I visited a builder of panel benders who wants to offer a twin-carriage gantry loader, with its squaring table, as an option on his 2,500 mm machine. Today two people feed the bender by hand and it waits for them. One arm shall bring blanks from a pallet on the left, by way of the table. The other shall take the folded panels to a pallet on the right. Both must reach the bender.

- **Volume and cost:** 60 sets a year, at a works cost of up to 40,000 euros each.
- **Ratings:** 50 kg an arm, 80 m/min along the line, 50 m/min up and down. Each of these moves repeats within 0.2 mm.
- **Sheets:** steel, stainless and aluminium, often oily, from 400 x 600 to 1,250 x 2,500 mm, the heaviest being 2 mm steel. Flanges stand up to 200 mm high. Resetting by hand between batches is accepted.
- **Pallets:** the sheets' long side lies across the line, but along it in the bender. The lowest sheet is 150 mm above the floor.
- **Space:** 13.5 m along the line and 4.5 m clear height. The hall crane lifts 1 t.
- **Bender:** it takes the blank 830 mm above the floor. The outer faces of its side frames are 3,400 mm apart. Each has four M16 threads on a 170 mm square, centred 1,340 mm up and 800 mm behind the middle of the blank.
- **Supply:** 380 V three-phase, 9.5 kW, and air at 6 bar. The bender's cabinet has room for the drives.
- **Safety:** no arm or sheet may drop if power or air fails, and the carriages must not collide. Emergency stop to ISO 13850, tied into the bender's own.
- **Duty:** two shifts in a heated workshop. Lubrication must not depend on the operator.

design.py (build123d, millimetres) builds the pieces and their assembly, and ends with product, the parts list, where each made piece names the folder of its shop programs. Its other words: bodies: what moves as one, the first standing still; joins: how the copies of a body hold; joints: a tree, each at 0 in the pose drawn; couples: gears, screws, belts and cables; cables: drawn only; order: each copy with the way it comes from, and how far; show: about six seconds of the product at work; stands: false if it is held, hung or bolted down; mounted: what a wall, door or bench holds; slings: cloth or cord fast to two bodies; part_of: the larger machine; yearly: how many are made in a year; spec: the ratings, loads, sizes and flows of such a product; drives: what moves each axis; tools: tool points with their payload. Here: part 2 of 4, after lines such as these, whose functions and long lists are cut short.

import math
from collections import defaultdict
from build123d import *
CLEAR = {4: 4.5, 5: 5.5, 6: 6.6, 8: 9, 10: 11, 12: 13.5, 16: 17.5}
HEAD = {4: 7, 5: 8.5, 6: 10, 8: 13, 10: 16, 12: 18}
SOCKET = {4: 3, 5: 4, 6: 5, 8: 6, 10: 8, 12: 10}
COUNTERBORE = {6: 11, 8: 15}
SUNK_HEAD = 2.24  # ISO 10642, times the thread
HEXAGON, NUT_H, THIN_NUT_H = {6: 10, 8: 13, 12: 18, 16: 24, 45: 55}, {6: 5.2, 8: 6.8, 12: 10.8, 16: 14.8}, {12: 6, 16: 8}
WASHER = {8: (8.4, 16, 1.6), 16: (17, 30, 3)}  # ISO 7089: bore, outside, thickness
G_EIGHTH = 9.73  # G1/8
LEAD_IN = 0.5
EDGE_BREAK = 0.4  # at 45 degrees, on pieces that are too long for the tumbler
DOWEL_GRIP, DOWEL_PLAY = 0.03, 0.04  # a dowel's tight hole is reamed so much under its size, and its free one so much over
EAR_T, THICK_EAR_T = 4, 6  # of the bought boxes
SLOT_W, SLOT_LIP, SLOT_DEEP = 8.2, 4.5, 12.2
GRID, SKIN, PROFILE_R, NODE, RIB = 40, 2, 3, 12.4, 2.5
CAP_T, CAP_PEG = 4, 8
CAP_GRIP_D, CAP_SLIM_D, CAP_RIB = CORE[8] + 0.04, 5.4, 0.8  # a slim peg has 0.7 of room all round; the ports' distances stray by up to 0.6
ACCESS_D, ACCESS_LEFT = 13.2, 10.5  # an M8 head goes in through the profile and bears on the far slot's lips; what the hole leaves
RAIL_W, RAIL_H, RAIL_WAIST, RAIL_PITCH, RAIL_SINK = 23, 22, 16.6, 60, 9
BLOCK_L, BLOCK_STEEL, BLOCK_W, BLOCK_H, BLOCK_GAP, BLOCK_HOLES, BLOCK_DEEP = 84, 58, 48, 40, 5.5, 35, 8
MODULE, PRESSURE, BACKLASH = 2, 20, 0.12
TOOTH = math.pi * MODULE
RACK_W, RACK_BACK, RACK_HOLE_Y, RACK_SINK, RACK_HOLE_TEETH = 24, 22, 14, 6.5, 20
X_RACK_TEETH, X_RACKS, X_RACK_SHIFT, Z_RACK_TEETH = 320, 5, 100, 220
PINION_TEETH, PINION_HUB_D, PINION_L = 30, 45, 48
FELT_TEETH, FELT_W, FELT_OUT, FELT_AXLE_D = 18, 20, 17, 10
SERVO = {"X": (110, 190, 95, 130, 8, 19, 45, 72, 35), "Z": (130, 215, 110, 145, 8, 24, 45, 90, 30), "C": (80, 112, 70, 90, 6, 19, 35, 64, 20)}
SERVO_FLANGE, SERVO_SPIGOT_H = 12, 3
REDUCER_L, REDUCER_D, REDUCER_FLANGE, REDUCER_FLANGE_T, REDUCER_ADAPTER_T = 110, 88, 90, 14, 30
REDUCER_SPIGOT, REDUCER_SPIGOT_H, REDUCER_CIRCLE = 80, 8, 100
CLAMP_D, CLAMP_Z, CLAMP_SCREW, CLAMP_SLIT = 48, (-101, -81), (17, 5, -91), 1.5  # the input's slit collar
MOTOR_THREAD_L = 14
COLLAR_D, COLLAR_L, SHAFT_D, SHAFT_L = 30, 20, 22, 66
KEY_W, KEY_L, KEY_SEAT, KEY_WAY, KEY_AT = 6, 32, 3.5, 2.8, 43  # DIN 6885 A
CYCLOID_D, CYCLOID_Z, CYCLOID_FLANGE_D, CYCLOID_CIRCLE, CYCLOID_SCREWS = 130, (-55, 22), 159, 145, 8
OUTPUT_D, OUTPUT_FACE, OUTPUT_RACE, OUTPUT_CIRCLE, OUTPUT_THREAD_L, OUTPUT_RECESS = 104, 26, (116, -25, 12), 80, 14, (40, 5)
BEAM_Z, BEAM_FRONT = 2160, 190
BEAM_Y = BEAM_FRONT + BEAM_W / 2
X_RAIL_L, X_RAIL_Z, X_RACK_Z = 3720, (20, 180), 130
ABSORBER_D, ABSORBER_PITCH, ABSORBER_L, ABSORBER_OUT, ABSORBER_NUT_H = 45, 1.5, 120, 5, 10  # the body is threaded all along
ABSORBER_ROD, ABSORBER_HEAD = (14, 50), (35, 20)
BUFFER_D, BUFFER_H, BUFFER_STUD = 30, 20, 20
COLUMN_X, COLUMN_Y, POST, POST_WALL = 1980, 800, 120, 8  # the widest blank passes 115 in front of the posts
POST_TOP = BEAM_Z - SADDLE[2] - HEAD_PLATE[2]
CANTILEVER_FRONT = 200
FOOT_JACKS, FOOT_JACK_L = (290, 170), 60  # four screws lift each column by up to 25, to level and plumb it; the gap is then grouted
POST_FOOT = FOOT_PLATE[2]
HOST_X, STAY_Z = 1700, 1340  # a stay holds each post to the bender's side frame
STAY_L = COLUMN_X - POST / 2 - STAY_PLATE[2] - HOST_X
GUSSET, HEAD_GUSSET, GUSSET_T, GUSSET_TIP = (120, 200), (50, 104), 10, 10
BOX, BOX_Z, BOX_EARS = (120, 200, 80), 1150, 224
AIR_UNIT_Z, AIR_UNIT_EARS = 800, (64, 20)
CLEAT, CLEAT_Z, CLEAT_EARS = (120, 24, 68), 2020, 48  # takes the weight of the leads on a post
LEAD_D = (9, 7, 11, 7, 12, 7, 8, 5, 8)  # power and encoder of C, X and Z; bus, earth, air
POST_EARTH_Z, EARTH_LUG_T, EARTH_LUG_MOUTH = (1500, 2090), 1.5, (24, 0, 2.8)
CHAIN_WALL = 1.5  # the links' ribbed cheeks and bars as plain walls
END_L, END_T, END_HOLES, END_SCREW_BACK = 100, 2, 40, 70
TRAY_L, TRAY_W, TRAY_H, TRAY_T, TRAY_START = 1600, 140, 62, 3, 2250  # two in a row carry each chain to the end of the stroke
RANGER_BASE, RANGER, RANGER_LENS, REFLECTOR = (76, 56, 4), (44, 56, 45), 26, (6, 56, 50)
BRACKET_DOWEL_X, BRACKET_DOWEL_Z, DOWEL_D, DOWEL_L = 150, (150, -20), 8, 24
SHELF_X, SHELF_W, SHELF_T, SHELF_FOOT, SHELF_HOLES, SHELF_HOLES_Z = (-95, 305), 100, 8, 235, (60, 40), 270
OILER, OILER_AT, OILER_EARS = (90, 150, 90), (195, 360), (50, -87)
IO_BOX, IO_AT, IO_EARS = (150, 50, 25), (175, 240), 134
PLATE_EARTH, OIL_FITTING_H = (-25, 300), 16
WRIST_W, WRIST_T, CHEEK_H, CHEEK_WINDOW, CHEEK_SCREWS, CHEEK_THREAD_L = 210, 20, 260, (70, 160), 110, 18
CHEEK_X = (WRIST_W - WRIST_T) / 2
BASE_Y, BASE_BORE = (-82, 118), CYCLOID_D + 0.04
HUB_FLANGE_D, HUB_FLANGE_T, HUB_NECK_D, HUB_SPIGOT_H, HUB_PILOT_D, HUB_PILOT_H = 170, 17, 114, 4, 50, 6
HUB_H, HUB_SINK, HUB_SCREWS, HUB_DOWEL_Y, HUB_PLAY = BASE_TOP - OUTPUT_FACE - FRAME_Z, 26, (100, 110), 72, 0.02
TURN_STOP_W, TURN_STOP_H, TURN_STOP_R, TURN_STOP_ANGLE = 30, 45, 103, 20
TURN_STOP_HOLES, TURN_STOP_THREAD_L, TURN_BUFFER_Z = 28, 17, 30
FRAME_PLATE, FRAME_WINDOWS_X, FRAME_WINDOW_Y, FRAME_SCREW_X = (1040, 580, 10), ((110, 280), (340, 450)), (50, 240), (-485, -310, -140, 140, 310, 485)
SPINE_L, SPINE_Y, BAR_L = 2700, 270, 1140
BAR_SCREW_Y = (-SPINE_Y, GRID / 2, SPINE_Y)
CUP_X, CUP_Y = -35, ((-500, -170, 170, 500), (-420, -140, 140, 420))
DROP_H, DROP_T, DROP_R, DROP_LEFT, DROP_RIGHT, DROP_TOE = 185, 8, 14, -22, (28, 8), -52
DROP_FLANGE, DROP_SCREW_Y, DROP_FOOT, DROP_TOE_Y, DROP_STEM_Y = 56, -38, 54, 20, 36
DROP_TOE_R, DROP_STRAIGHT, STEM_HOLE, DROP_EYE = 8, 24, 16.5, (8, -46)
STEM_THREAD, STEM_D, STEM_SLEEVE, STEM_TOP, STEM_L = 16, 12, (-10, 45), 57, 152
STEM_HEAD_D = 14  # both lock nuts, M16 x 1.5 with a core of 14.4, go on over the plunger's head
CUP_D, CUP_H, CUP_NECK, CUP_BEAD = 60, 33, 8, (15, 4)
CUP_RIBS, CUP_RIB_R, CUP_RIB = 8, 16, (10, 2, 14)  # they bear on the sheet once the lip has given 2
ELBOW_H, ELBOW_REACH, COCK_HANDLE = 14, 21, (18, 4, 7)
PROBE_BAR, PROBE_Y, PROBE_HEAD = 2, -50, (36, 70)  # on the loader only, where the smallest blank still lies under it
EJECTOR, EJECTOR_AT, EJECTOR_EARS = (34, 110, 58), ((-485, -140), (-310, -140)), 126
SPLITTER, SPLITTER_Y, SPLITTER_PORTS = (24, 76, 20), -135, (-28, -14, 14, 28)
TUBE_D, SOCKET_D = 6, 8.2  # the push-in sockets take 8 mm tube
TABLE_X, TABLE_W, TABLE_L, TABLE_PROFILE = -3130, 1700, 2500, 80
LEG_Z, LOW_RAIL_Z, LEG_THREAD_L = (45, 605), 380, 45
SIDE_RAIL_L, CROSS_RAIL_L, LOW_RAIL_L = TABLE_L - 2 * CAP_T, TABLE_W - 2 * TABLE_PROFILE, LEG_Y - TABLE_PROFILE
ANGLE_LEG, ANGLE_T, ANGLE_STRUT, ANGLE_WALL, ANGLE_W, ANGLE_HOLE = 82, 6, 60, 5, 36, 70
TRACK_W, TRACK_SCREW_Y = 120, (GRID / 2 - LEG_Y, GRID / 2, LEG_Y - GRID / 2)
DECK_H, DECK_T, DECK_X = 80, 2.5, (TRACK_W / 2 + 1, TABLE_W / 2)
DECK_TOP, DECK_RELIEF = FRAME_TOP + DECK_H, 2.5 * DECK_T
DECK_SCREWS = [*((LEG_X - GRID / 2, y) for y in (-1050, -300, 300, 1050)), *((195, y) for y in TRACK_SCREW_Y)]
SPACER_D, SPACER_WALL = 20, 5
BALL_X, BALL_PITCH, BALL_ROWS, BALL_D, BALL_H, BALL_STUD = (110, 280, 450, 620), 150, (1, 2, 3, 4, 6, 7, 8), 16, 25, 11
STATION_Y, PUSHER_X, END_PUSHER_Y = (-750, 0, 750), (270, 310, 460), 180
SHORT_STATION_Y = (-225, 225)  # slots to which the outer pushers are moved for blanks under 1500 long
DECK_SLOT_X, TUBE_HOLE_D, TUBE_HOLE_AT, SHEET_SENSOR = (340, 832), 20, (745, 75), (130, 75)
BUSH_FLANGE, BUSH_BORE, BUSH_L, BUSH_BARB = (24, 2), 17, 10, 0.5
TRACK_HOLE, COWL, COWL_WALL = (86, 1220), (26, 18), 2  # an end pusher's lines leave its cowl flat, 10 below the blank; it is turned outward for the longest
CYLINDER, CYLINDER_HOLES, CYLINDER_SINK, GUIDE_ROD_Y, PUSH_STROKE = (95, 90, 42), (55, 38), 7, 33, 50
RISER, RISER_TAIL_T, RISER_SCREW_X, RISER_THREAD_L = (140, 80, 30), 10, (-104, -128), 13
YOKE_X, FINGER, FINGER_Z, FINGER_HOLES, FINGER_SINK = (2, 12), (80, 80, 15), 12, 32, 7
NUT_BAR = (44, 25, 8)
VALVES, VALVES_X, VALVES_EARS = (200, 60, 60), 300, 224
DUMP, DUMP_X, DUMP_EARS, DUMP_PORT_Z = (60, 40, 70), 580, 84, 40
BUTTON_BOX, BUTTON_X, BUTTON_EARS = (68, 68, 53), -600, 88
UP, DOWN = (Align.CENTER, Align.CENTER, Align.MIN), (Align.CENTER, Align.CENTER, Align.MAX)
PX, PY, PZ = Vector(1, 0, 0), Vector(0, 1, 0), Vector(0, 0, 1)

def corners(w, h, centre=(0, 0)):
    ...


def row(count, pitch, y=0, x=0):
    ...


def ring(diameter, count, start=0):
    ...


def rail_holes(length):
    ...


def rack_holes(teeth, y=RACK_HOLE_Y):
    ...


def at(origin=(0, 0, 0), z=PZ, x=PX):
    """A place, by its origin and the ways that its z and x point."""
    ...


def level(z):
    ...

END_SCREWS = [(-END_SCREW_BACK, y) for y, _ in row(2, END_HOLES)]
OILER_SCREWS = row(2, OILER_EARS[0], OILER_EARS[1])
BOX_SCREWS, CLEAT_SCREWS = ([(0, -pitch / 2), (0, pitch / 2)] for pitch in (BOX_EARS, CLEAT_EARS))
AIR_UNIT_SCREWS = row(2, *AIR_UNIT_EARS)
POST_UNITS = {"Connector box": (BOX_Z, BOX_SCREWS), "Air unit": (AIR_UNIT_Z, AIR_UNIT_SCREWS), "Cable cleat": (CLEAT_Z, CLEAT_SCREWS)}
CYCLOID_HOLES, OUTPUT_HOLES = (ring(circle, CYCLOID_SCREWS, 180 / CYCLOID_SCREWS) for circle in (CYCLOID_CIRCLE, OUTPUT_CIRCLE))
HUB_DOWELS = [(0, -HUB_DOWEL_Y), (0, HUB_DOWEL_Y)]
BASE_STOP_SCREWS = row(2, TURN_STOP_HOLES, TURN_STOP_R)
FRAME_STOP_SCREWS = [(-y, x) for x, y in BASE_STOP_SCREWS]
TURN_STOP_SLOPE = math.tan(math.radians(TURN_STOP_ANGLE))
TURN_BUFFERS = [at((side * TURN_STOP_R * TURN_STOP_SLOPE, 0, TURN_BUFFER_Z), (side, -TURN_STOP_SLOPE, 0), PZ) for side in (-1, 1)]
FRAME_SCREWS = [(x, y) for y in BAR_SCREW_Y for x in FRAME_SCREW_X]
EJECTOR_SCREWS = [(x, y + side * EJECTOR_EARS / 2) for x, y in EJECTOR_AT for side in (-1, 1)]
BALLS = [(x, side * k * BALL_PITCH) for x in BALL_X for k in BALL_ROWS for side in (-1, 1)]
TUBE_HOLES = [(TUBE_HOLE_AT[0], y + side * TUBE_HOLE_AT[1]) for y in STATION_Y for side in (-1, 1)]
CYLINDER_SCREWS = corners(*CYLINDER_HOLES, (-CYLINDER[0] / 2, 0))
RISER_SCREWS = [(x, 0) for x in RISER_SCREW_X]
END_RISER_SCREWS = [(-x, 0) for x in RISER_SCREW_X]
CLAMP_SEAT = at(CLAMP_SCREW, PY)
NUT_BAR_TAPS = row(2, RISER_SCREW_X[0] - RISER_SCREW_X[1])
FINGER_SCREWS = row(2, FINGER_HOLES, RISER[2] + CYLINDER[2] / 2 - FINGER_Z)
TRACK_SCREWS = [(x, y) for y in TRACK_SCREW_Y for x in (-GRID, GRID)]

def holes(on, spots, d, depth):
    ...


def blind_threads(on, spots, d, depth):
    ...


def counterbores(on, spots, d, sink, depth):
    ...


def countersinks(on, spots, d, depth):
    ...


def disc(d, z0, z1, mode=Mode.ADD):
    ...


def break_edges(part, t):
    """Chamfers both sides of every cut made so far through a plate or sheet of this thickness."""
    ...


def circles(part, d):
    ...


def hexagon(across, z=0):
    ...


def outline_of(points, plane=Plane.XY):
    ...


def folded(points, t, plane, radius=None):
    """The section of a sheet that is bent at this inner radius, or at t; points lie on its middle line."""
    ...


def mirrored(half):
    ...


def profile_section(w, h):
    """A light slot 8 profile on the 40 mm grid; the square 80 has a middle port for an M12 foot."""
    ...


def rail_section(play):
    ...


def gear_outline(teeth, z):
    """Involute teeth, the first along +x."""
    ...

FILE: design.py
def make_wrist_base():  # takes the cycloidal reducer from above: spigot 130, eight M6 on a circle of 145; z = 0 is its underside
    with BuildPart() as base:
        with Locations((0, BASE_Y[0], 0)):
            Box(WRIST_W, BASE_Y[1] - BASE_Y[0], WRIST_T, align=(Align.CENTER, Align.MIN, Align.MIN))
        disc(BASE_BORE, 0, WRIST_T, Mode.SUBTRACT)
        chamfer([e for e in circles(base, BASE_BORE) if e.arc_center.Z > 0], LEAD_IN)
        top = level(WRIST_T)
        holes(top, corners(2 * CHEEK_X, CHEEK_SCREWS), CLEAR[8], WRIST_T)
        holes(top, CYCLOID_HOLES, 6, WRIST_T)
        holes(top, BASE_STOP_SCREWS, CLEAR[10], WRIST_T)
    return base.part


def make_wrist_hub():  # on the reducer's output flange: recess 40 H7, eight M8 on a circle of 80; z = 0 lies on the frame's plate
    with BuildPart() as hub:
        disc(HUB_PILOT_D, -HUB_PILOT_H, 0)
        disc(HUB_FLANGE_D, 0, HUB_FLANGE_T)
        disc(HUB_NECK_D, HUB_FLANGE_T, HUB_H)
        disc(OUTPUT_RECESS[0] - HUB_PLAY, HUB_H, HUB_H + HUB_SPIGOT_H)
        ends = hub.edges().filter_by(GeomType.CIRCLE).group_by(Axis.Z)
        chamfer([*ends[0], *ends[-1], *circles(hub, HUB_FLANGE_D)], LEAD_IN)
        counterbores(at(z=-PZ), OUTPUT_HOLES, 8, HUB_SINK, HUB_H)
        holes(level(HUB_FLANGE_T), corners(*HUB_SCREWS), 10, HUB_FLANGE_T)
        holes(level(HUB_FLANGE_T), HUB_DOWELS, DOWEL_D - DOWEL_GRIP, HUB_FLANGE_T)
    return hub.part


def make_turn_stop():  # one with two buffers hangs from the wrist, and one stands on the frame; its ends point at the axis, which lies on -y
    with BuildPart() as stop:
        extrude(outline_of(mirrored([((TURN_STOP_R + y) * TURN_STOP_SLOPE, y) for y in (-TURN_STOP_W / 2, TURN_STOP_W / 2)])), TURN_STOP_H, dir=PZ)
        blind_threads(at(z=-PZ), row(2, TURN_STOP_HOLES), 10, TURN_STOP_THREAD_L)
        for end in TURN_BUFFERS:
            blind_threads(end, [(0, 0)], 8, BUFFER_STUD + 2)
    return stop.part


# ---- Vacuum frame
def make_frame_plate():
    with BuildPart() as plate:
        with BuildSketch():
            RectangleRounded(*FRAME_PLATE[:2], 15)
            near, far = FRAME_WINDOW_Y
            for inner, outer in FRAME_WINDOWS_X:
                with Locations(*corners(inner + outer, near + far)):
                    RectangleRounded(outer - inner, far - near, 20, mode=Mode.SUBTRACT)
        extrude(amount=-FRAME_PLATE[2])
        top, t = level(0), FRAME_PLATE[2]
        break_edges(plate, t)
        holes(top, [(0, 0)], HUB_PILOT_D + 0.4, t)
        holes(top, corners(*HUB_SCREWS), CLEAR[10], t)
        holes(top, FRAME_SCREWS, CLEAR[8], t)
        holes(top, EJECTOR_SCREWS, 5, t)
        holes(top, HUB_DOWELS, DOWEL_D + DOWEL_PLAY, t)
        countersinks(at((0, 0, -t), -PZ), FRAME_STOP_SCREWS, 10, t)
    return plate.part


def profile(w, h, length):
    with BuildPart() as bar:
        extrude(profile_section(w, h), length / 2, both=True)
    return bar.part


def make_middle_spine():
    return profile(2 * GRID, GRID, SPINE_L)


def make_side_spine():
    return profile(GRID, GRID, SPINE_L)


def make_cross_bar():
    with BuildPart() as bar:
        add(profile(GRID, GRID, BAR_L))
        holes(at((0, -GRID / 2, 0), -PY), [(0, y) for y in BAR_SCREW_Y], ACCESS_D, GRID - ACCESS_LEFT)
    return bar.part


def drop_outline():
    """The bracket seen along y: straight-sided over each bend, tapered between."""
    (wide, narrow), straight = DROP_RIGHT, DROP_STRAIGHT
    return [(DROP_LEFT, 0), (DROP_LEFT, -DROP_H), (narrow, -DROP_H), (narrow, straight - DROP_H), (wide, -straight), (wide, 0)]


def make_drop_bracket():  # z = 0 lies against the cross bar, y = 0 is the middle of the web
    with BuildPart() as bracket:
        top, foot = -DROP_T / 2, DROP_T / 2 - DROP_H
        extrude(folded([(-DROP_FLANGE, top), (0, top), (0, foot), (DROP_FOOT, foot)], DROP_T, Plane.YZ, DROP_R), -DROP_TOE, both=True)
        extrude(outline_of(drop_outline(), Plane.XZ), DROP_FLANGE, both=True, mode=Mode.INTERSECT)
        with Locations((DROP_TOE, DROP_TOE_Y, -DROP_H)):
            Box(DROP_LEFT - DROP_TOE, DROP_FOOT - DROP_TOE_Y, DROP_T, align=Align.MIN)
        fillet(bracket.edges().filter_by(Axis.Z).group_by(Axis.X)[0], DROP_TOE_R)
        holes(level(0), [(0, DROP_SCREW_Y)], CLEAR[8], DROP_T)
        holes(level(DROP_T - DROP_H), [(CUP_X, DROP_STEM_Y)], STEM_HOLE, DROP_T)
        holes(at((0, -DROP_T / 2, DROP_EYE[1]), -PY), [(0, 0)], DROP_EYE[0], DROP_T)  # for the tube's tie
    return bracket.part


# ---- Squaring table
def make_table_leg():
    length = LEG_Z[1] - LEG_Z[0]
    with BuildPart() as leg:
        add(profile(TABLE_PROFILE, TABLE_PROFILE, length))
        holes(at((0, 0, -length / 2), -PZ), [(0, 0)], 12, LEG_THREAD_L)
    return leg.part


def make_side_rail():
    return profile(TABLE_PROFILE, TABLE_PROFILE, SIDE_RAIL_L)


def make_cross_rail():
    return profile(TABLE_PROFILE, TABLE_PROFILE, CROSS_RAIL_L)


def make_low_rail():
    return profile(TABLE_PROFILE, TABLE_PROFILE, LOW_RAIL_L)


def make_pusher_track():
    with BuildPart() as track:
        add(profile(TRACK_W, DECK_H, SIDE_RAIL_L))
        holes(at((0, DECK_H / 2, 0), PY, -PX), TRACK_SCREWS, ACCESS_D, DECK_H - ACCESS_LEFT)
    return track.part


def deck_slots():
    with BuildSketch() as slots, Locations(*[(sum(DECK_SLOT_X) / 2, y) for y in STATION_Y + SHORT_STATION_Y]):
        SlotCenterToCenter(DECK_SLOT_X[1] - DECK_SLOT_X[0], CLEAR[8])
    return slots.sketch


def deck_openings():
    with BuildSketch() as openings:
        with Locations(*DECK_SCREWS):
            Circle(CLEAR[8] / 2)
        with Locations(*TUBE_HOLES, TRACK_HOLE):
            Circle(TUBE_HOLE_D / 2)
        with Locations(*BALLS):
            Circle(CLEAR[6] / 2)
        with Locations(SHEET_SENSOR):
            Circle(6.25)
    return openings.sketch


def make_deck():  # one half, a pan upside down; z = 0 is its top
    (inner, outer), half = DECK_X, DECK_T / 2
    with BuildPart() as deck:
        across = [(inner + half, -DECK_H), (inner + half, -half), (outer - half, -half), (outer - half, -DECK_H)]
        extrude(folded(across, DECK_T, Plane.XZ), TABLE_L / 2 - DECK_RELIEF, both=True)
        break_edges(deck, DECK_T)
        end = TABLE_L / 2 - half
        along = folded([(-end, -DECK_H), (-end, -half), (end, -half), (end, -DECK_H)], DECK_T, Plane.YZ.offset((inner + outer) / 2))
        with BuildPart() as ends:
            extrude(along, (outer - inner) / 2 - DECK_RELIEF, both=True)
            break_edges(ends, DECK_T)
        extrude(deck_slots(), -DECK_T, mode=Mode.SUBTRACT)
        chamfer(deck.edges(Select.LAST).filter_by(Plane.XY), EDGE_BREAK)
        extrude(deck_openings(), -DECK_T, mode=Mode.SUBTRACT)
    return deck.part


def make_deck_spacer():
    with BuildPart() as spacer:
        disc(SPACER_D, 0, DECK_H - DECK_T)
        disc(SPACER_D - 2 * SPACER_WALL, 0, DECK_H, Mode.SUBTRACT)
    return spacer.part


def make_pusher_riser():  # lifts the cylinder over the blank; x = 0 is the cylinder's front
    with BuildPart() as riser:
        Box(*RISER[:2], RISER_TAIL_T, align=(Align.MAX, Align.CENTER, Align.MIN))
        Box(CYLINDER[0], *RISER[1:], align=(Align.MAX, Align.CENTER, Align.MIN))
        holes(level(RISER_TAIL_T), RISER_SCREWS, CLEAR[8], RISER_TAIL_T)
        blind_threads(level(RISER[2]), CYLINDER_SCREWS, 6, RISER_THREAD_L)
    return riser.part


def make_end_riser():  # its tongue lies under the blank, so that the cylinder can be set beyond the track's end
    with BuildPart() as riser:
        Box(*RISER[:2], RISER_TAIL_T, align=(Align.MIN, Align.CENTER, Align.MIN))
        Box(CYLINDER[0], *RISER[1:], align=(Align.MAX, Align.CENTER, Align.MIN))
        holes(level(RISER_TAIL_T), END_RISER_SCREWS, CLEAR[8], RISER_TAIL_T)
        blind_threads(level(RISER[2]), CYLINDER_SCREWS, 6, RISER_THREAD_L)
    return riser.part


def make_pusher_finger():  # lies on its back: y is the height
    with BuildPart() as finger:
        Box(*FINGER, align=(Align.CENTER, Align.MIN, Align.MIN))
        counterbores(level(FINGER[2]), FINGER_SCREWS, 6, FINGER_SINK, FINGER[2])
    return finger.part


def make_nut_bar():  # clamps a pusher in the deck's slot
    with BuildPart() as bar:
        Box(*NUT_BAR, align=DOWN)
        holes(level(0), NUT_BAR_TAPS, 8, NUT_BAR[2])
    return bar.part


# ---- Bought: fasteners
def make_screw(d, length):  # ISO 4762
    with BuildPart() as screw:
        disc(HEAD[d], 0, d)
        disc(d, -length, 0)
        extrude(hexagon(SOCKET[d], d), -0.55 * d, mode=Mode.SUBTRACT)
    return screw.part


def make_sunk_screw(d, length):  # ISO 10642
    with BuildPart() as screw:
        Cone(d / 2, SUNK_HEAD * d / 2, (SUNK_HEAD - 1) * d / 2, align=DOWN)
        disc(d, -length, 0)
        extrude(hexagon(SOCKET[d] - 1), -0.4 * d, mode=Mode.SUBTRACT)
    return screw.part


def make_bolt(d, length):  # ISO 4017
    with BuildPart() as bolt:
        extrude(hexagon(HEXAGON[d]), 0.63 * d)
        disc(d, -length, 0)
    return bolt.part


def make_nut(d, height):  # ISO 4032 and ISO 4035
    with BuildPart() as nut:
        extrude(hexagon(HEXAGON[d]), height)
        disc(d, 0, height, Mode.SUBTRACT)
    return nut.part


def make_lock_nut():  # ISO 7040 M6
    with BuildPart() as nut:
        extrude(hexagon(HEXAGON[6]), NUT_H[6])
        disc(9.4, NUT_H[6], 7)
        disc(6, 0, 7, Mode.SUBTRACT)
    return nut.part


def make_washer(d):
    bore, outside, t = WASHER[d]
    with BuildPart() as washer:
        disc(outside, 0, t)
        disc(bore, 0, t, Mode.SUBTRACT)
    return washer.part


def make_dowel(d, length):  # ISO 2338
    with BuildPart() as dowel:
        disc(d, 0, length)
        chamfer(circles(dowel, d), d / 10)
    return dowel.part


def make_slot_nut(d):  # slot 8; z = 0 bears under the lips, the slot runs along x
    with BuildPart() as nut:
        extrude(outline_of(mirrored([(3.9, 1.2), (3.9, 0), (6.75, 0), (6.75, -4), (4.35, -6.4)]), Plane.YZ.offset(-8)), 22, dir=PX)
        with Locations((11.5, 0, -6.4)):
            Box(2, 2, SLOT_DEEP - SLOT_LIP - 6.4, align=DOWN)  # the sprung ball, which presses on the slot's floor, drawn as a pip
        disc(d, -6.4, 1.2, Mode.SUBTRACT)
    return nut.part


def make_key():
    with BuildPart() as key:
        with BuildSketch():
            SlotOverall(KEY_L, KEY_W)
        extrude(amount=KEY_W)
    return key.part


def make_profile_cap(w, h):
    """One corner peg grips all round. The others are slim, and the farthest grips only across its line to the first, like a diamond pin."""
    with BuildPart() as cap:
        with BuildSketch():
            RectangleRounded(w, h, PROFILE_R)
        extrude(amount=CAP_T)
        chamfer(cap.edges().group_by(Axis.Z)[-1], 1)
        with GridLocations(GRID, GRID, w // GRID, h // GRID):
            disc(CAP_SLIM_D, -CAP_PEG, 0)
        first, _, farthest, _ = corners(w - GRID, h - GRID)
        with Locations(first):
            disc(CAP_GRIP_D, -CAP_PEG, 0)  # its ring of crush ribs is drawn plain
        if farthest != first:
            with BuildSketch(), Locations(farthest):
                SlotOverall(CAP_GRIP_D, CAP_RIB, rotation=90 + math.degrees(math.atan2(h - GRID, w - GRID)))  # two crush ribs
            extrude(amount=-CAP_PEG)
    return cap.part


def make_buffer():
    with BuildPart() as buffer:
        disc(BUFFER_D, 0, BUFFER_H)
        fillet(buffer.edges().group_by(Axis.Z)[-1], 3)
        disc(8, -BUFFER_STUD, 0)
    return buffer.part


def make_shock_absorber():  # z = 0 lies on the end stop's face; drawn with its rod out
    (rod, stroke), (head, thick) = ABSORBER_ROD, ABSORBER_HEAD
    with BuildPart() as absorber:
        disc(ABSORBER_D, ABSORBER_OUT - ABSORBER_L, ABSORBER_OUT)
        disc(rod, ABSORBER_OUT, ABSORBER_OUT + stroke)
        disc(head, ABSORBER_OUT + stroke, ABSORBER_OUT + stroke + thick)
        chamfer(circles(absorber, head), 1)
    return absorber.part


# ---- Bought: guides and gearing
def make_rail(length):
    with BuildPart() as rail:
        extrude(rail_section(0), length / 2, both=True)
        holes(level(RAIL_H), rail_holes(length), 7, RAIL_H)
        holes(level(RAIL_H), rail_holes(length), COUNTERBORE[6], RAIL_SINK)
    return rail.part


def make_guide_block():
    with BuildPart() as block:
        with Locations((0, 0, BLOCK_GAP)):
            Box(BLOCK_STEEL, BLOCK_W, BLOCK_H - BLOCK_GAP, align=UP)
            chamfer(block.edges().filter_by(Axis.X).group_by(Axis.Z)[-1], 0.8)
            Box(BLOCK_L, BLOCK_W - 1.5, BLOCK_H - BLOCK_GAP - 2, align=UP)  # end caps with wipers
        extrude(rail_section(0.05), BLOCK_L / 2, both=True, mode=Mode.SUBTRACT)
        holes(level(BLOCK_H), corners(BLOCK_HOLES, BLOCK_HOLES), 6, BLOCK_DEEP)
    return block.part


def make_rack(teeth):  # the pitch line is y = 0, the teeth point to -y, each end is the middle of a gap
    slope, half, root = math.tan(math.radians(PRESSURE)), (TOOTH - BACKLASH) / 4, 1.25 * MODULE
    tooth = [(-half - root * slope, root), (MODULE * slope - half, -MODULE), (half - MODULE * slope, -MODULE), (half + root * slope, root)]
    end = teeth * TOOTH / 2
    with BuildPart() as rack:
        edge = [(x + u, v) for x, _ in row(teeth, TOOTH) for u, v in tooth]
        extrude(Face(Wire.make_polygon([(-end, root), *edge, (end, root), (end, RACK_BACK), (-end, RACK_BACK)])), RACK_W, dir=PZ, clean=False)
        with Locations(level(RACK_W)), Locations(*rack_holes(teeth)):
            CounterBoreHole(3.5, COUNTERBORE[6] / 2, RACK_SINK)
    return rack.part


def make_pinion():  # drawn as it sits on the reducer, its keyway along +x
    top = COLLAR_L + PINION_L
    with BuildPart() as pinion:
        disc(PINION_HUB_D, COLLAR_L, top - RACK_W)
        extrude(gear_outline(PINION_TEETH, top - RACK_W), RACK_W, dir=PZ)
        disc(SHAFT_D, COLLAR_L, top, Mode.SUBTRACT)
        chamfer(circles(pinion, SHAFT_D), LEAD_IN)
        Box(SHAFT_D / 2 + KEY_WAY, KEY_W, top, align=(Align.MIN, Align.CENTER, Align.MIN), mode=Mode.SUBTRACT)
    return pinion.part


def make_felt_pinion():
    with BuildPart() as pinion:
        extrude(gear_outline(FELT_TEETH, FELT_OUT), FELT_W, dir=PZ)
        disc(FELT_AXLE_D + 0.1, FELT_OUT, FELT_OUT + FELT_W, Mode.SUBTRACT)
    return pinion.part


def make_felt_axle():
    end = FELT_OUT + FELT_W + 0.1
    with BuildPart() as axle:
        disc(8, -12, 0)
        extrude(hexagon(14), FELT_OUT - 0.1)
        disc(FELT_AXLE_D, 0, end)
        disc(16, end, end + 2.5)
        disc(3, -12, end - 5, Mode.SUBTRACT)  # the oil's way to the felt
        holes(at((FELT_AXLE_D / 2, 0, FELT_OUT + FELT_W / 2), PX, PY), [(0, 0)], 2, FELT_AXLE_D)
    return axle.part


def make_oil_fitting():  # M8, for a 4 mm tube
    with BuildPart() as fitting:
        disc(8, -7, 0)
        extrude(hexagon(12), 7)
        disc(10, 7, OIL_FITTING_H)
        disc(4.2, 3, OIL_FITTING_H, Mode.SUBTRACT)
        disc(3, -7, 3, Mode.SUBTRACT)
    return fitting.part


def motor_adapter(axis):
    """Cuts the input end into the reducer housing that is being built."""
    frame, _, spigot, circle, screw, *_ = SERVO[axis]
    disc(70, -50, -25, Mode.SUBTRACT)  # ring gear
    disc(40, -REDUCER_L + 8, -50, Mode.SUBTRACT)  # input bearing
    disc(30, -REDUCER_L, -REDUCER_L + 8, Mode.SUBTRACT)
    disc(CLAMP_D + 2, CLAMP_Z[0] - 1, CLAMP_Z[1] + 1, Mode.SUBTRACT)
    holes(CLAMP_SEAT * level(frame), [(0, 0)], 9, frame)  # the way to the clamping screw
    disc(spigot, -REDUCER_L, -REDUCER_L + SERVO_SPIGOT_H + 1, Mode.SUBTRACT)
    holes(at((0, 0, -REDUCER_L), -PZ), ring(circle, 4, 45), screw, MOTOR_THREAD_L)


def make_reducer_housing(axis):  # z = 0 is the output flange's face, the shaft points to +z
    frame = SERVO[axis][0]
    with BuildPart() as housing:
        Box(REDUCER_FLANGE, REDUCER_FLANGE, REDUCER_FLANGE_T, align=DOWN)
        with Locations((0, 0, -REDUCER_L)):
            Box(frame, frame, REDUCER_ADAPTER_T, align=UP)
        chamfer(housing.edges().filter_by(Axis.Z), 3)
        disc(REDUCER_D, REDUCER_ADAPTER_T - REDUCER_L, -REDUCER_FLANGE_T)
        disc(REDUCER_SPIGOT - HUB_PLAY, 0, REDUCER_SPIGOT_H)
        chamfer(housing.edges().group_by(Axis.Z)[-1], LEAD_IN)
        disc(COLLAR_D + 0.1, -25, REDUCER_SPIGOT_H, Mode.SUBTRACT)  # output bearings and lip seal
        holes(level(0), ring(REDUCER_CIRCLE, 4, 45), 6, REDUCER_FLANGE_T)
        motor_adapter(axis)
    return housing.part


def make_cycloid_housing():  # z = 0 is the face of its mounting flange, the output lies on +z
    frame = SERVO["C"][0]
    with BuildPart() as housing:
        with Locations((0, 0, -REDUCER_L)):
            Box(frame, frame, REDUCER_L + CYCLOID_Z[0], align=UP)
        chamfer(housing.edges().filter_by(Axis.Z), 3)
        disc(CYCLOID_D, *CYCLOID_Z)
        disc(CYCLOID_FLANGE_D, -REDUCER_FLANGE_T, 0)
        chamfer(housing.edges().group_by(Axis.Z)[-1], LEAD_IN)
        disc(*OUTPUT_RACE, Mode.SUBTRACT)  # main bearings
        disc(OUTPUT_D + 0.1, 0, CYCLOID_Z[1], Mode.SUBTRACT)  # lip seal
        holes(level(0), CYCLOID_HOLES, CLEAR[6], REDUCER_FLANGE_T)
        motor_adapter("C")
    return housing.part


def make_cycloid_output():  # carrier and flange; its spur and cycloid stages are drawn as one
    (race, low, high), (recess, deep) = OUTPUT_RACE, OUTPUT_RECESS
    with BuildPart() as output:
        disc(69, -49.9, low + 0.1)
        disc(race - 0.1, low + 0.1, high - 0.1)
        disc(OUTPUT_D, high - 0.1, OUTPUT_FACE)
        disc(recess, OUTPUT_FACE - deep, OUTPUT_FACE, Mode.SUBTRACT)
        chamfer(output.edges().group_by(Axis.Z)[-1], LEAD_IN)
        disc(14, -49.9, -30, Mode.SUBTRACT)
        holes(level(OUTPUT_FACE), OUTPUT_HOLES, 8, OUTPUT_THREAD_L)
    return output.part

def make_reducer_output():  # planet carrier and shaft
    with BuildPart() as output:
        disc(69, -49.9, -25.1)
        disc(COLLAR_D, -25.1, COLLAR_L)
        disc(SHAFT_D - HUB_PLAY, COLLAR_L, SHAFT_L)
        chamfer(output.edges().group_by(Axis.Z)[-1], LEAD_IN)
        disc(14, -49.9, -30, Mode.SUBTRACT)
        with BuildSketch(Plane((SHAFT_D / 2 - KEY_SEAT, 0, KEY_AT), x_dir=PZ, z_dir=PX)):
            SlotOverall(KEY_L, KEY_W)
        extrude(amount=KEY_W, mode=Mode.SUBTRACT)
        disc(8, SHAFT_L - 19, SHAFT_L, Mode.SUBTRACT)
    return output.part


def make_reducer_input(axis):  # clamping hub and sun wheel
    shaft, reach = SERVO[axis][5:7]
    with BuildPart() as sun:
        disc(CLAMP_D, *CLAMP_Z)
        disc(39.9, CLAMP_Z[1], -50.1)
        disc(13, -50.1, -31)
        disc(shaft, -REDUCER_L, -REDUCER_L + reach + 1, Mode.SUBTRACT)
        with Locations((0, 0, -REDUCER_L)):
            Box(CLAMP_D, CLAMP_SLIT, reach + 1, align=(Align.MIN, Align.CENTER, Align.MIN), mode=Mode.SUBTRACT)
        holes(CLAMP_SEAT * level(CLAMP_D), [(0, 0)], 9, CLAMP_D)
        holes(CLAMP_SEAT, [(0, 0)], CLEAR[5], CLAMP_SCREW[1])
        holes(CLAMP_SEAT, [(0, 0)], 5, CLAMP_D)
    return sun.part


def servo_sockets(axis):
    """The mouths of the power and the encoder socket, on the motor's +y side."""
    frame, length = SERVO[axis][:2]
    return [Vector(0, frame * 0.72 + 6, -length * share) for share in (0.62, 0.87)]


def make_servo_stator(axis):  # z = 0 is the flange's face, the shaft points to +z
    frame, length, spigot, circle, screw, shaft, _, cap, cap_l = SERVO[axis]
    with BuildPart() as stator:
        Box(frame, frame, length, align=DOWN)
        chamfer(stator.edges().filter_by(Axis.Z), 3)
        with Locations((0, 0, -SERVO_FLANGE)), PolarLocations(circle / 2 - HEAD[screw] / 2 - 1.5, 4, 45):
            Box(frame, frame, length, align=(Align.MIN, Align.CENTER, Align.MAX), mode=Mode.SUBTRACT)  # the driver's way to the flange
        disc(cap, -length - cap_l, -length)
        chamfer(stator.edges().group_by(Axis.Z)[0], 3)
        disc(cap * 0.55, -length - cap_l, -length - cap_l + 1, Mode.SUBTRACT)  # the rating plate's recess
        disc(spigot - HUB_PLAY, 0, SERVO_SPIGOT_H)
        for mouth, d in zip(servo_sockets(axis), (frame * 0.12 + 12, frame * 0.08 + 10)):
            with Locations(at(mouth, PY)):
                disc(d, frame / 2 - mouth.Y, 0)
                disc(d + 3, -10, -3)
        disc(frame * 0.5 + 1, -length + 15, -15, Mode.SUBTRACT)  # air gap
        disc(shaft + 0.1, -length - cap_l / 2, SERVO_SPIGOT_H, Mode.SUBTRACT)  # bearings, and the way to the encoder
        holes(level(0), ring(circle, 4, 45), CLEAR[screw], SERVO_FLANGE)
    return stator.part


def make_servo_rotor(axis):
    frame, length, _, _, _, shaft, reach, _, cap_l = SERVO[axis]
    with BuildPart() as rotor:
        disc(shaft, 1 - length - cap_l / 2, reach)
        chamfer(rotor.edges().group_by(Axis.Z)[-1], LEAD_IN)
        disc(frame * 0.5, -length + 15.1, -15.1)
    return rotor.part


# ---- Bought: cable chains
def chain_pivots(chain, fixed, moving):
    """From the fixed end at (fixed, 0) round a loop on the -x side of x = 0 to the moving end at (moving, 2 R)."""
    _, _, radius, pitch = chain
    length = fixed + math.pi * radius + moving
    count, pivots = round(length / pitch), []
    for k in range(count + 1):
        s = length * k / count - fixed
        turn = min(max(s / radius, 0), math.pi)
        pivots.append(Vector(abs(s - turn * radius) - radius * math.sin(turn), radius * (1 - math.cos(turn))))
    return pivots


def make_chain(chain, fixed, moving):
    height, width, _, pitch = chain
    pivots = chain_pivots(chain, fixed, moving)
    links = [at((a + b) / 2, PZ, b - a) for a, b in zip(pivots, pivots[1:])]
    with BuildSketch() as cheek:
        with Locations(*links):
            RectangleRounded(pitch + height / 8, height, height / 6)
        with Locations(*pivots):
            Circle(height * 0.44)
            Circle(height / 6, mode=Mode.SUBTRACT)
    with BuildPart() as band:
        for side in (-1, 1):
            extrude(level(side * width / 2) * cheek.sketch, CHAIN_WALL, dir=-side * PZ)
        with Locations(*links), GridLocations(1, height - CHAIN_WALL, 1, 2):
            Box(pitch * 0.55, CHAIN_WALL, width - 2 * CHAIN_WALL)
    return band.part


def make_chain_end(chain):  # seats on z = 0; the chain's last pivot is over the origin and the chain leaves along +x
    height, width, _, _ = chain
    with BuildPart() as end:
        with Locations((-END_L, 0, 0)):
            Box(END_L - height / 2, width, END_T, align=(Align.MIN, Align.CENTER, Align.MIN))
            with GridLocations(1, width + END_T, 1, 2):
                Box(END_L + height / 4, END_T, height, align=(Align.MIN, Align.CENTER, Align.MIN))
        with Locations(*[at((0, side * width / 2, height / 2), side * PY) for side in (-1, 1)]):
            disc(height / 3, -CHAIN_WALL, 0)  # the last link hangs on these two pins
        holes(level(END_T), END_SCREWS, CLEAR[6], END_T)
    return end.part


# ---- Bought: vacuum parts; z = 0 is the underside of a drop bracket's foot
def make_stem_sleeve():
    with BuildPart() as sleeve:
        disc(STEM_THREAD, *STEM_SLEEVE)
        disc(STEM_D + 0.1, *STEM_SLEEVE, Mode.SUBTRACT)
    return sleeve.part


def make_stem_plunger():  # its spring lies inside the sleeve
    with BuildPart() as plunger:
        bead, tip = -STEM_L - CUP_NECK, -STEM_L - CUP_NECK - CUP_BEAD[1]
        disc(STEM_D, bead, STEM_TOP)
        with Locations((0, 0, bead)):
            Cone(STEM_D / 2 - 1, CUP_BEAD[0] / 2, CUP_BEAD[1], align=DOWN)  # the cup's neck closes behind this bead
        disc(STEM_HEAD_D, STEM_SLEEVE[1], STEM_TOP)
        with Locations((0, 0, -STEM_L)):
            Cone(13, 8, 14, align=UP)
        disc(5, tip, STEM_TOP, Mode.SUBTRACT)
        disc(G_EIGHTH, STEM_TOP - 8, STEM_TOP, Mode.SUBTRACT)
    return plunger.part


def make_sheet_probe():  # in a sprung holder like a cup's, its face level with the lips; drawn rigid
    face = -STEM_L - CUP_H
    with BuildPart() as probe:
        disc(PROBE_HEAD[0], face, face + PROBE_HEAD[1])
        chamfer(circles(probe, PROBE_HEAD[0]), 1)
        disc(STEM_D, face, STEM_TOP)
        disc(STEM_THREAD, *STEM_SLEEVE)
    return probe.part


def make_cup():
    neck, room, lip = STEM_D / 2 - 0.2, CUP_BEAD[0] / 2, CUP_D / 2
    with BuildPart() as cup:
        section = [(neck, 0), (15, 0), (19, -5), (20, -15), (lip, 2 - CUP_H), (lip, -CUP_H), (lip - 2, -CUP_H), (17, -20), (room, -16), (room, -CUP_NECK), (neck, -CUP_NECK)]
        revolve(outline_of(section, Plane.XZ), Axis.Z)
        with Locations((0, 0, 2 - CUP_H)), PolarLocations(CUP_RIB_R, CUP_RIBS):
            Box(*CUP_RIB, align=UP)
    return cup.part


def make_elbow():  # G1/8, for a 6 mm tube that comes from +x; its cock is shut by hand where the cup lies off the blank
    with BuildPart() as elbow:
        disc(G_EIGHTH, -6, 0)
        extrude(hexagon(13), 5)
        disc(12.8, 5, ELBOW_H + 7)
        with Locations((0, 0, ELBOW_H + 7)):
            Box(*COCK_HANDLE, align=UP)
        with Locations(at((0, 0, ELBOW_H), PX, PY)):
            disc(12, 0, ELBOW_REACH)
            disc(TUBE_D + 0.2, 0, ELBOW_REACH, Mode.SUBTRACT)
        disc(4.2, -6, ELBOW_H, Mode.SUBTRACT)
    return elbow.part


def make_splitter():  # four outlets on -x, the inlet on +x
    w, length, h = SPLITTER
    with BuildPart() as splitter:
        Box(*SPLITTER, align=UP)
        fillet(splitter.edges().filter_by(Axis.Y), 3)
        holes(at((-w / 2, 0, h / 2), -PX, PY), [(y, 0) for y in SPLITTER_PORTS], TUBE_D + 0.2, w * 0.8)
        holes(at((w / 2, SPLITTER_PORTS[2], h / 2), PX, PY), [(0, 0)], SOCKET_D, w / 3)
        holes(at((w / 4, length / 2 - 4, h / 2), PY), [(0, 0)], 4, length - 8)
        holes(level(h), [(0, 0)], CLEAR[5], h)
    return splitter.part


def eared_box(size, ears, thread, ear_t=EAR_T):
    """A housing on z = 0 with an ear for a screw at each of these spots."""
    with BuildPart() as box:
        Box(*size, align=UP)
        fillet(box.edges().filter_by(Axis.Z), 4)
        with Locations(*ears):
            Box(4 * thread + 2, 4 * thread + 2, ear_t, align=UP)
        holes(level(size[2]), ears, HEAD[thread] + 2, size[2] - ear_t)
        holes(level(ear_t), ears, CLEAR[thread], ear_t)
    return box.part


EJECTOR_PORTS = (-35, -15, 5, 25, 42)  # three vacuum outlets; air and signals, which pass through to the next ejector


def make_ejector():
    with BuildPart() as ejector:
        add(eared_box(EJECTOR, [(0, side * EJECTOR_EARS / 2) for side in (-1, 1)], 5))
        holes(at((EJECTOR[0] / 2, 0, EJECTOR[2] / 2), PX, PY), [(y, 0) for y in EJECTOR_PORTS], SOCKET_D, 15)
        holes(at((-EJECTOR[0] / 2, 0, EJECTOR[2] / 2), -PX, PY), [(y, 0) for y in EJECTOR_PORTS[3:]], SOCKET_D, 15)
        with Locations((0, -EJECTOR[1] / 2, EJECTOR[2] * 0.7)):
            Box(20, 3, 16, mode=Mode.SUBTRACT)  # the vacuum switch's display
    return ejector.part


def make_blanking_plug():
    with BuildPart() as plug:
        disc(SOCKET_D, -11, 0)
        chamfer(plug.edges().group_by(Axis.Z)[0], LEAD_IN)
        disc(11, 0, 12)
    return plug.part


# ---- Bought: electrics, air and oil
def make_earth_lug():  # for an M6 screw; the wire comes from +x
    length, _, height = EARTH_LUG_MOUTH
    with BuildPart() as lug:
        disc(12, 0, EARTH_LUG_T)
        Box(length / 2, 5, EARTH_LUG_T, align=(Align.MIN, Align.CENTER, Align.MIN))
        with Locations(at(EARTH_LUG_MOUTH, PX, PY)):
            disc(2 * height - 0.2, -14, 0)
            disc(3.6, -11, 0, Mode.SUBTRACT)
        disc(6.4, 0, EARTH_LUG_T, Mode.SUBTRACT)
    return lug.part


def make_sensor(length):  # M12 x 1, its face on z = 0, its lead at +z
    with BuildPart() as sensor:
        disc(12, 0, length - 8)
        disc(9, length - 8, length)
    return sensor.part


def sensor_base():
    """A plate with the same four holes that the carriage plate has for the other chain shelf."""
    Box(*RANGER_BASE, align=UP)
    holes(level(RANGER_BASE[2]), corners(*SHELF_HOLES), CLEAR[6], RANGER_BASE[2])


def make_distance_switch():  # looks along -x
    with BuildPart() as switch:
        sensor_base()
        Box(*RANGER, align=UP)
        holes(at((-RANGER[0] / 2, 0, RANGER_LENS), -PX, PY), [(0, 0)], 24, 2)  # lens
    return switch.part


def make_reflector():
    with BuildPart() as reflector:
        sensor_base()
        Box(*REFLECTOR, align=UP)
    return reflector.part


def make_oiler():
    with BuildPart() as oiler:
        add(eared_box(OILER, OILER_SCREWS, 6))
        with Locations(at((OILER[0] / 2, 30, OILER[2] * 0.6), PX, PY)):
            disc(48, 0, 40)  # pump motor
    return oiler.part


IO_PORTS = row(6, 20)


def make_io_box():
    with BuildPart() as box:
        add(eared_box(IO_BOX, row(2, IO_EARS), 5))
        with Locations(*IO_PORTS):
            disc(14, IO_BOX[2], IO_BOX[2] + 10)
    return box.part


GLANDS = [*((x, z) for z in (25, 55) for x in (-45, -20, 20, 45)), (0, 40)]  # the last lane, the air hose's, begins above the box
EARTH_GLAND = (-BOX[0] / 2, 60, BOX[2] / 2)
SIDE_GLANDS = [(BOX[0] / 2, y, BOX[2] / 2) for y in (-30, -60, 0)]
SWITCH_GLAND = (-BOX[0] / 2, -60, BOX[2] / 2)  # for the lead of the air unit's pressure switch
AIR_OUTLETS = [(37, 0, 55), (37, 0, 30)]
AIR_SWITCH, AIR_SWITCH_D, AIR_SWITCH_L = (0, 55, 13), 16, 30  # the mouth of the pressure switch's keyed M12 socket, and its body


def make_connector_box():  # eight glands on top, five at the sides, the sockets for the host's power and signals below
    with BuildPart() as box:
        add(eared_box(BOX, BOX_SCREWS, 6))
        with Locations(*[at((x, BOX[1] / 2, z), PY) for x, z in GLANDS[:8]], *[at(spot, PX, PY) for spot in SIDE_GLANDS],
                       *[at(spot, -PX, PY) for spot in (EARTH_GLAND, SWITCH_GLAND)]):
            disc(20, 0, 20)
        with Locations(*[(x, -BOX[1] / 2, BOX[2] / 2) for x, _ in row(2, 66)]):
            Box(40, 50, 60)
    return box.part


def make_cable_cleat():  # its slit rubber inserts are drawn as plain holes
    with BuildPart() as cleat:
        add(eared_box(CLEAT, CLEAT_SCREWS, 6))
        for (x, z), d in zip(GLANDS, LEAD_D):
            holes(at((x, CLEAT[1] / 2, z), PY), [(0, 0)], d + 0.2, CLEAT[1])
    return cleat.part


def make_air_unit():
    with BuildPart() as unit:
        add(eared_box((50, 50, 70), AIR_UNIT_SCREWS, 6))
        with Locations(at((0, 0, 42), PY)):
            disc(42, -130, 0)  # filter bowl
            disc(34, 0, 70)  # regulator's knob
        disc(40, 70, 88)  # gauge
        with Locations(at(AIR_SWITCH, PY)):
            disc(AIR_SWITCH_D, -AIR_SWITCH_L, 0)
        with Locations(*[at(mouth, PX, PY) for mouth in AIR_OUTLETS], at((-AIR_OUTLETS[0][0], 0, 42), -PX, PY)):  # and the inlet for the host's air
            disc(14, -12, 0)
            disc(SOCKET_D, -12, 0, Mode.SUBTRACT)
    return unit.part


VALVE_PORTS = [(x, y) for x, _ in row(8, 22) for y in (-10, 10)]


def make_valve_terminal():
    with BuildPart() as terminal:
        add(eared_box(VALVES, row(2, VALVES_EARS), 6, THICK_EAR_T))
        holes(level(VALVES[2]), VALVE_PORTS, TUBE_D + 0.2, 15)
    return terminal.part


def make_dump_valve():  # the air comes in on +y and goes on from -x
    w, d, h = DUMP
    with BuildPart() as valve:
        add(eared_box(DUMP, row(2, DUMP_EARS), 6, THICK_EAR_T))
        disc(30, h, h + 35)  # coil
        with Locations(at((0, -d / 2, 20), -PY)):
            disc(14, 0, 15)  # silencer
        for port in (at((0, d / 2, DUMP_PORT_Z), PY), at((-w / 2, 0, DUMP_PORT_Z), -PX, PY)):
            holes(port, [(0, 0)], SOCKET_D, 15)
    return valve.part


def make_stop_box():
    with BuildPart() as box:
        add(eared_box(BUTTON_BOX, row(2, BUTTON_EARS), 6, THICK_EAR_T))
        disc(22.2, BUTTON_BOX[2] - 15, BUTTON_BOX[2], Mode.SUBTRACT)
    return box.part


def make_stop_button():
    with BuildPart() as button:
        disc(40, BUTTON_BOX[2] + 20, BUTTON_BOX[2] + 39)
        fillet(button.edges().group_by(Axis.Z)[-1], 9)
        disc(22.2, BUTTON_BOX[2] - 10, BUTTON_BOX[2] + 20)
    return button.part


# ---- Bought: table parts
def angle_section():
    with BuildSketch() as section:
        Polygon((0, 0), (ANGLE_LEG, 0), (ANGLE_LEG, ANGLE_T), (ANGLE_STRUT, ANGLE_T), (ANGLE_T, ANGLE_STRUT), (ANGLE_T, ANGLE_LEG), (0, ANGLE_LEG), align=None)
        with BuildSketch(mode=Mode.SUBTRACT) as room:
            tip = ANGLE_STRUT - ANGLE_T
            Polygon((ANGLE_WALL, ANGLE_WALL), (tip, ANGLE_WALL), (ANGLE_WALL, tip), align=None)
            fillet(room.vertices(), 2)
    return section.sketch


def make_corner_angle():
    with BuildPart() as angle:
        extrude(angle_section(), ANGLE_W / 2, both=True)
        holes(at((ANGLE_HOLE, ANGLE_T, 0), PY), [(0, 0)], CLEAR[8], ANGLE_T)
        holes(at((ANGLE_T, ANGLE_HOLE, 0), PX, PY), [(0, 0)], CLEAR[8], ANGLE_T)
    return angle.part


def make_levelling_foot():  # stands on z = 0
    with BuildPart() as foot:
        revolve(outline_of([(0, 0), (30, 0), (30, 5), (12, 17), (0, 17)], Plane.XZ), Axis.Z)
        extrude(hexagon(17, 17), 8)
        disc(12, 25, 80)
    return foot.part


def make_ball_support():  # seats on z = 0; housing and ball as one
    with BuildPart() as support:
        disc(BALL_D, 0, BALL_H - 4)
        with Locations((0, 0, BALL_H - 4)):
            Cone(6, 2, 4, align=UP)
        disc(6, -BALL_STUD, 0)
    return support.part


def make_snap_bush():  # seats on z = 0; four barbed legs catch under the deck
    shank = TUBE_HOLE_D - 0.2
    with BuildPart() as bush:
        disc(BUSH_FLANGE[0], 0, BUSH_FLANGE[1])
        chamfer(bush.edges().group_by(Axis.Z)[-1], 0.6)
        disc(shank, -BUSH_L, 0)
        with Locations((0, 0, -DECK_T - 0.1)):
            Cone(shank / 2, TUBE_HOLE_D / 2 + BUSH_BARB, BUSH_L / 2, align=DOWN)
        disc(BUSH_BORE, -BUSH_L, BUSH_FLANGE[1], Mode.SUBTRACT)
        with PolarLocations(0, 2, angular_range=180):
            Box(*BUSH_FLANGE, BUSH_L, align=DOWN, mode=Mode.SUBTRACT)
    return bush.part


def make_cable_cowl():  # a snap bush with a hood that opens to +x
    (d, h), inside = COWL, COWL[0] - 2 * COWL_WALL
    with BuildPart() as cowl:
        disc(d, 0, h)
        chamfer(cowl.edges().group_by(Axis.Z)[-1], 1)
        disc(inside, 0, h - COWL_WALL, Mode.SUBTRACT)
        Box(d, BUSH_BORE, h - COWL_WALL, align=(Align.MIN, Align.CENTER, Align.MIN), mode=Mode.SUBTRACT)
        add(make_snap_bush())
    return cowl.part


CYLINDER_PORTS = [(x, 0, CYLINDER[2] + 12) for x in (-84, -26)]


def make_cylinder_body():  # its front is x = 0, it pushes along +x
    length, _, h = CYLINDER
    with BuildPart() as body:
        Box(*CYLINDER, align=(Align.MAX, Align.CENTER, Align.MIN))
        chamfer(body.edges().filter_by(Axis.X), 2)
        front = at((0, 0, h / 2), PX, PY)
        holes(front, [(0, 0), *row(2, 2 * GUIDE_ROD_Y)], 12.1, length - 5)
        with Locations(front):
            disc(25, -87, -72 + PUSH_STROKE, Mode.SUBTRACT)
        counterbores(level(h), CYLINDER_SCREWS, 6, CYLINDER_SINK, h)
        with Locations(*CYLINDER_PORTS):
            disc(12, -12, 0)  # push-in throttles
            disc(TUBE_D + 0.2, -h / 2 - 12, 0, Mode.SUBTRACT)
    return body.part


def make_cylinder_rod():  # piston, rod, two guide rods and their yoke
    with BuildPart() as rod:
        with Locations(at((0, 0, CYLINDER[2] / 2), PX, PY)):
            disc(24.9, -87, -72)
            with Locations((0, 0), *row(2, 2 * GUIDE_ROD_Y)):
                disc(12, -87, YOKE_X[0])
            with Locations((0, 0, YOKE_X[0])):
                Box(CYLINDER[1] - 4, CYLINDER[2] - 10, YOKE_X[1] - YOKE_X[0], align=UP)
        holes(at((YOKE_X[1], 0, CYLINDER[2] / 2), PX, PY), row(2, FINGER_HOLES), 6, YOKE_X[1] - YOKE_X[0])
    return rod.part


# ---- Layout: where each copy stands, what moves it, and the order in which it goes in
PLACES, BODIES, PUSHERS = defaultdict(list), defaultdict(list), defaultdict(list)
JOINS, JOINTS, COUPLES, DRIVES, SLINGS, TOOLS, MOUNTED, GROUPS = [], [], [], [], [], [], [], []
HERE = Location()


def point(frame, spot=(0, 0, 0)):
    return [round(v, 4) for v in (frame * Pos(*spot)).position]


def heading(frame, way=PZ):
    return [round(v, 6) + 0 for v in (frame * Pos(way)).position - frame.position]


def spread(on, spots):
    return [on * Pos(*spot) for spot in spots]


def turned(angle):
    return Rot(0, 0, angle)


def join(kind, copies, to):
    JOINS.extend([copy, to, kind] for copy in copies)


class Build:
    """A sub-assembly. Places are given in its frame, and a copy comes in along its own z unless a way is given."""

    def __init__(self, body, frame=HERE):
        self.body, self.frame, self.steps = body, frame, []

    def add(self, piece, places, body=None):
        names = [f"{piece}-{len(PLACES[piece]) + k + 1}" for k in range(len(places))]
        PLACES[piece] += [self.frame * place for place in places]
        BODIES[body or self.body] += names
        return names

    def step(self, names, way, travel):
        self.steps.append({"put": list(names), "from": heading(self.frame, Vector(way)), "travel": travel} if self.steps else {"put": list(names)})

    def put(self, piece, *places, way=None, travel=60, body=None):
        names = self.add(piece, places, body)
        self.step(names, heading(places[0]) if way is None else way, travel)
        return names

    def unit(self, place, parts, way=PZ, travel=60):
        """The parts of one bought unit, each with its body and its turn about z."""
        names = [self.add(piece, [place * turned(angle)], body)[0] for piece, body, angle in parts]
        self.step(names, way, travel)
        return names

    def screws(self, d, length, on, spots, kind="Screw", washer=False, travel=None):
        if washer:
            self.put(f"Washer M{d}", *spread(on, spots), travel=20)
            on *= level(WASHER[d][2])
        return self.put(f"{kind} M{d}x{length}", *spread(on, spots), travel=travel or length + 5)

    def lock_nuts(self, under, spots):
        self.put("Lock nut M6", *[under * at((x, y, 0), -PZ) for x, y in spots], travel=15)

    def earth(self, place):
        """A lug on a screw of its own, on a spot that is masked from the coat."""
        self.put("Earth lug", place, travel=20)
        self.screws(6, 10, place * level(EARTH_LUG_T), [(0, 0)])

    def plug(self, unit, *sockets):
        for socket in sockets:
            join("press", self.put("Blanking plug", socket, travel=20), unit)  # the push-in socket's collet grips it

    def fit(self, name, other, way, travel):
        label = f"{name} {len(GROUPS) + 1}"
        GROUPS.append({"group": label, "steps": other.steps})
        self.step([f"@{label}"], way, travel)


class Member(Build):
    """A length of profile, with the slot nuts that are slid into it before it is built in."""

    def __init__(self, body, piece, frame, length):
        super().__init__(body, frame)
        self.name, self.length, self.slid = self.put(piece, HERE)[0], length, None

    def nuts(self, d, faces):
        """Each face is where a screw enters a slot, in the product's frame."""
        if self.slid is None:
            self.step([], PZ, self.length + 20)
            self.slid = self.steps[-1]["put"]
        for face in faces:
            local = self.frame.inverse() * face
            self.slid += self.add(f"Slot nut M{d}", [at(point(local, (0, 0, -SLOT_LIP)), heading(local), PZ)])

    def caps(self, piece, to):
        for side in (-1, 1):
            join("press", to.put(piece, to.frame.inverse() * self.frame * at((0, 0, side * self.length / 2), side * PZ), travel=20), self.name)


def hinge(name, on, moves, frame, **more):
    JOINTS.append({"name": name, "type": "hinge", "on": on, "moves": moves, "at": point(frame), "axis": heading(frame), **more})


def slide(name, on, moves, frame, way, span, **more):
    JOINTS.append({"name": name, "type": "slide", "on": on, "moves": moves, "at": point(frame), "axis": heading(frame, way), "range": span, **more})


def follows(follower, driver, ratio, between):
    COUPLES.append({"follows": follower, "drive": driver, "ratio": ratio, "between": between, "unit": True})


def stay_root(side):
    """On the post's inner face, seen from the column's foot; z points at the bender."""
    return at((-side * POST / 2, 0, STAY_Z), -side * PX, -side * PY)


def column(side):
    weldment, half, inward = Build("frame", Pos(side * COLUMN_X, COLUMN_Y)), POST / 2, -side * PX
    front, head = CANTILEVER_FRONT - COLUMN_Y, Pos(0, BEAM_Y - COLUMN_Y, POST_TOP)
    foot, = weldment.put("Foot plate", HERE)
    post, = weldment.put("Post", level(POST_FOOT))
    ribs = weldment.put("Gusset", *[turned(a) * at((half, GUSSET_T / 2, POST_FOOT), -PY) for a in range(0, 360, 90)], way=PZ, travel=POST_TOP)
    cantilever, = weldment.put("Cantilever", at((0, front, POST_TOP - half), PY, -PX), way=-PY)
    knee = weldment.put("Gusset", at((-GUSSET_T / 2, -half, POST_TOP - POST), PX, -PY), travel=100)
    plate, = weldment.put("Head plate", head)
    rib = weldment.put("Head gusset", head * turned(90 + 90 * side) * at((half, -GUSSET_T / 2, 0), PY), way=inward, travel=150)
    stay = stay_root(side)
    tube, = weldment.put("Stay tube", stay)
    flange, = weldment.put("Stay plate", stay * level(STAY_L))
    join("weld", [foot, *ribs, cantilever, *knee, tube, *weldment.put("Post cap", level(POST_TOP))], post)  # MAG fillets
    join("weld", [plate, *knee, *rib, *weldment.put("Post cap", at((0, front, POST_TOP - half), -PY))], cantilever)
    join("weld", ribs, foot)
    join("weld", rib, plate)
    join("weld", [flange], tube)
    weldment.put("Nut M16", *spread(level(POST_FOOT), corners(*FOOT_JACKS)), travel=20)
    weldment.screws(16, FOOT_JACK_L, level(FOOT_JACK_L), corners(*FOOT_JACKS), "Bolt")
    back = at((0, half, 0), PY, -PX)
    for piece, (z, screws) in POST_UNITS.items():
        weldment.put(piece, back * Pos(0, z))
        weldment.screws(6, 12, back * Pos(0, z, EAR_T), screws, travel=100)
    for z, angle in zip(POST_EARTH_Z, (-90, 90)):
        weldment.earth(back * Pos(0, z) * turned(angle))
    if side > 0:  # only the left column feeds the table
        weldment.plug("Air unit-2", back * Pos(0, AIR_UNIT_Z) * at(AIR_OUTLETS[1], PX, PY))
    MOUNTED.append(foot)
    return weldment


BEAM_FACE = at((0, BEAM_FRONT, BEAM_Z), -PY)
X_RACK_ROW = row(X_RACKS, X_RACK_TEETH * TOOTH, X_RACK_Z, X_RACK_SHIFT)
TRAY_X = [side * (TRAY_START + (k + 0.5) * TRAY_L) for side in (-1, 1) for k in range(2)]
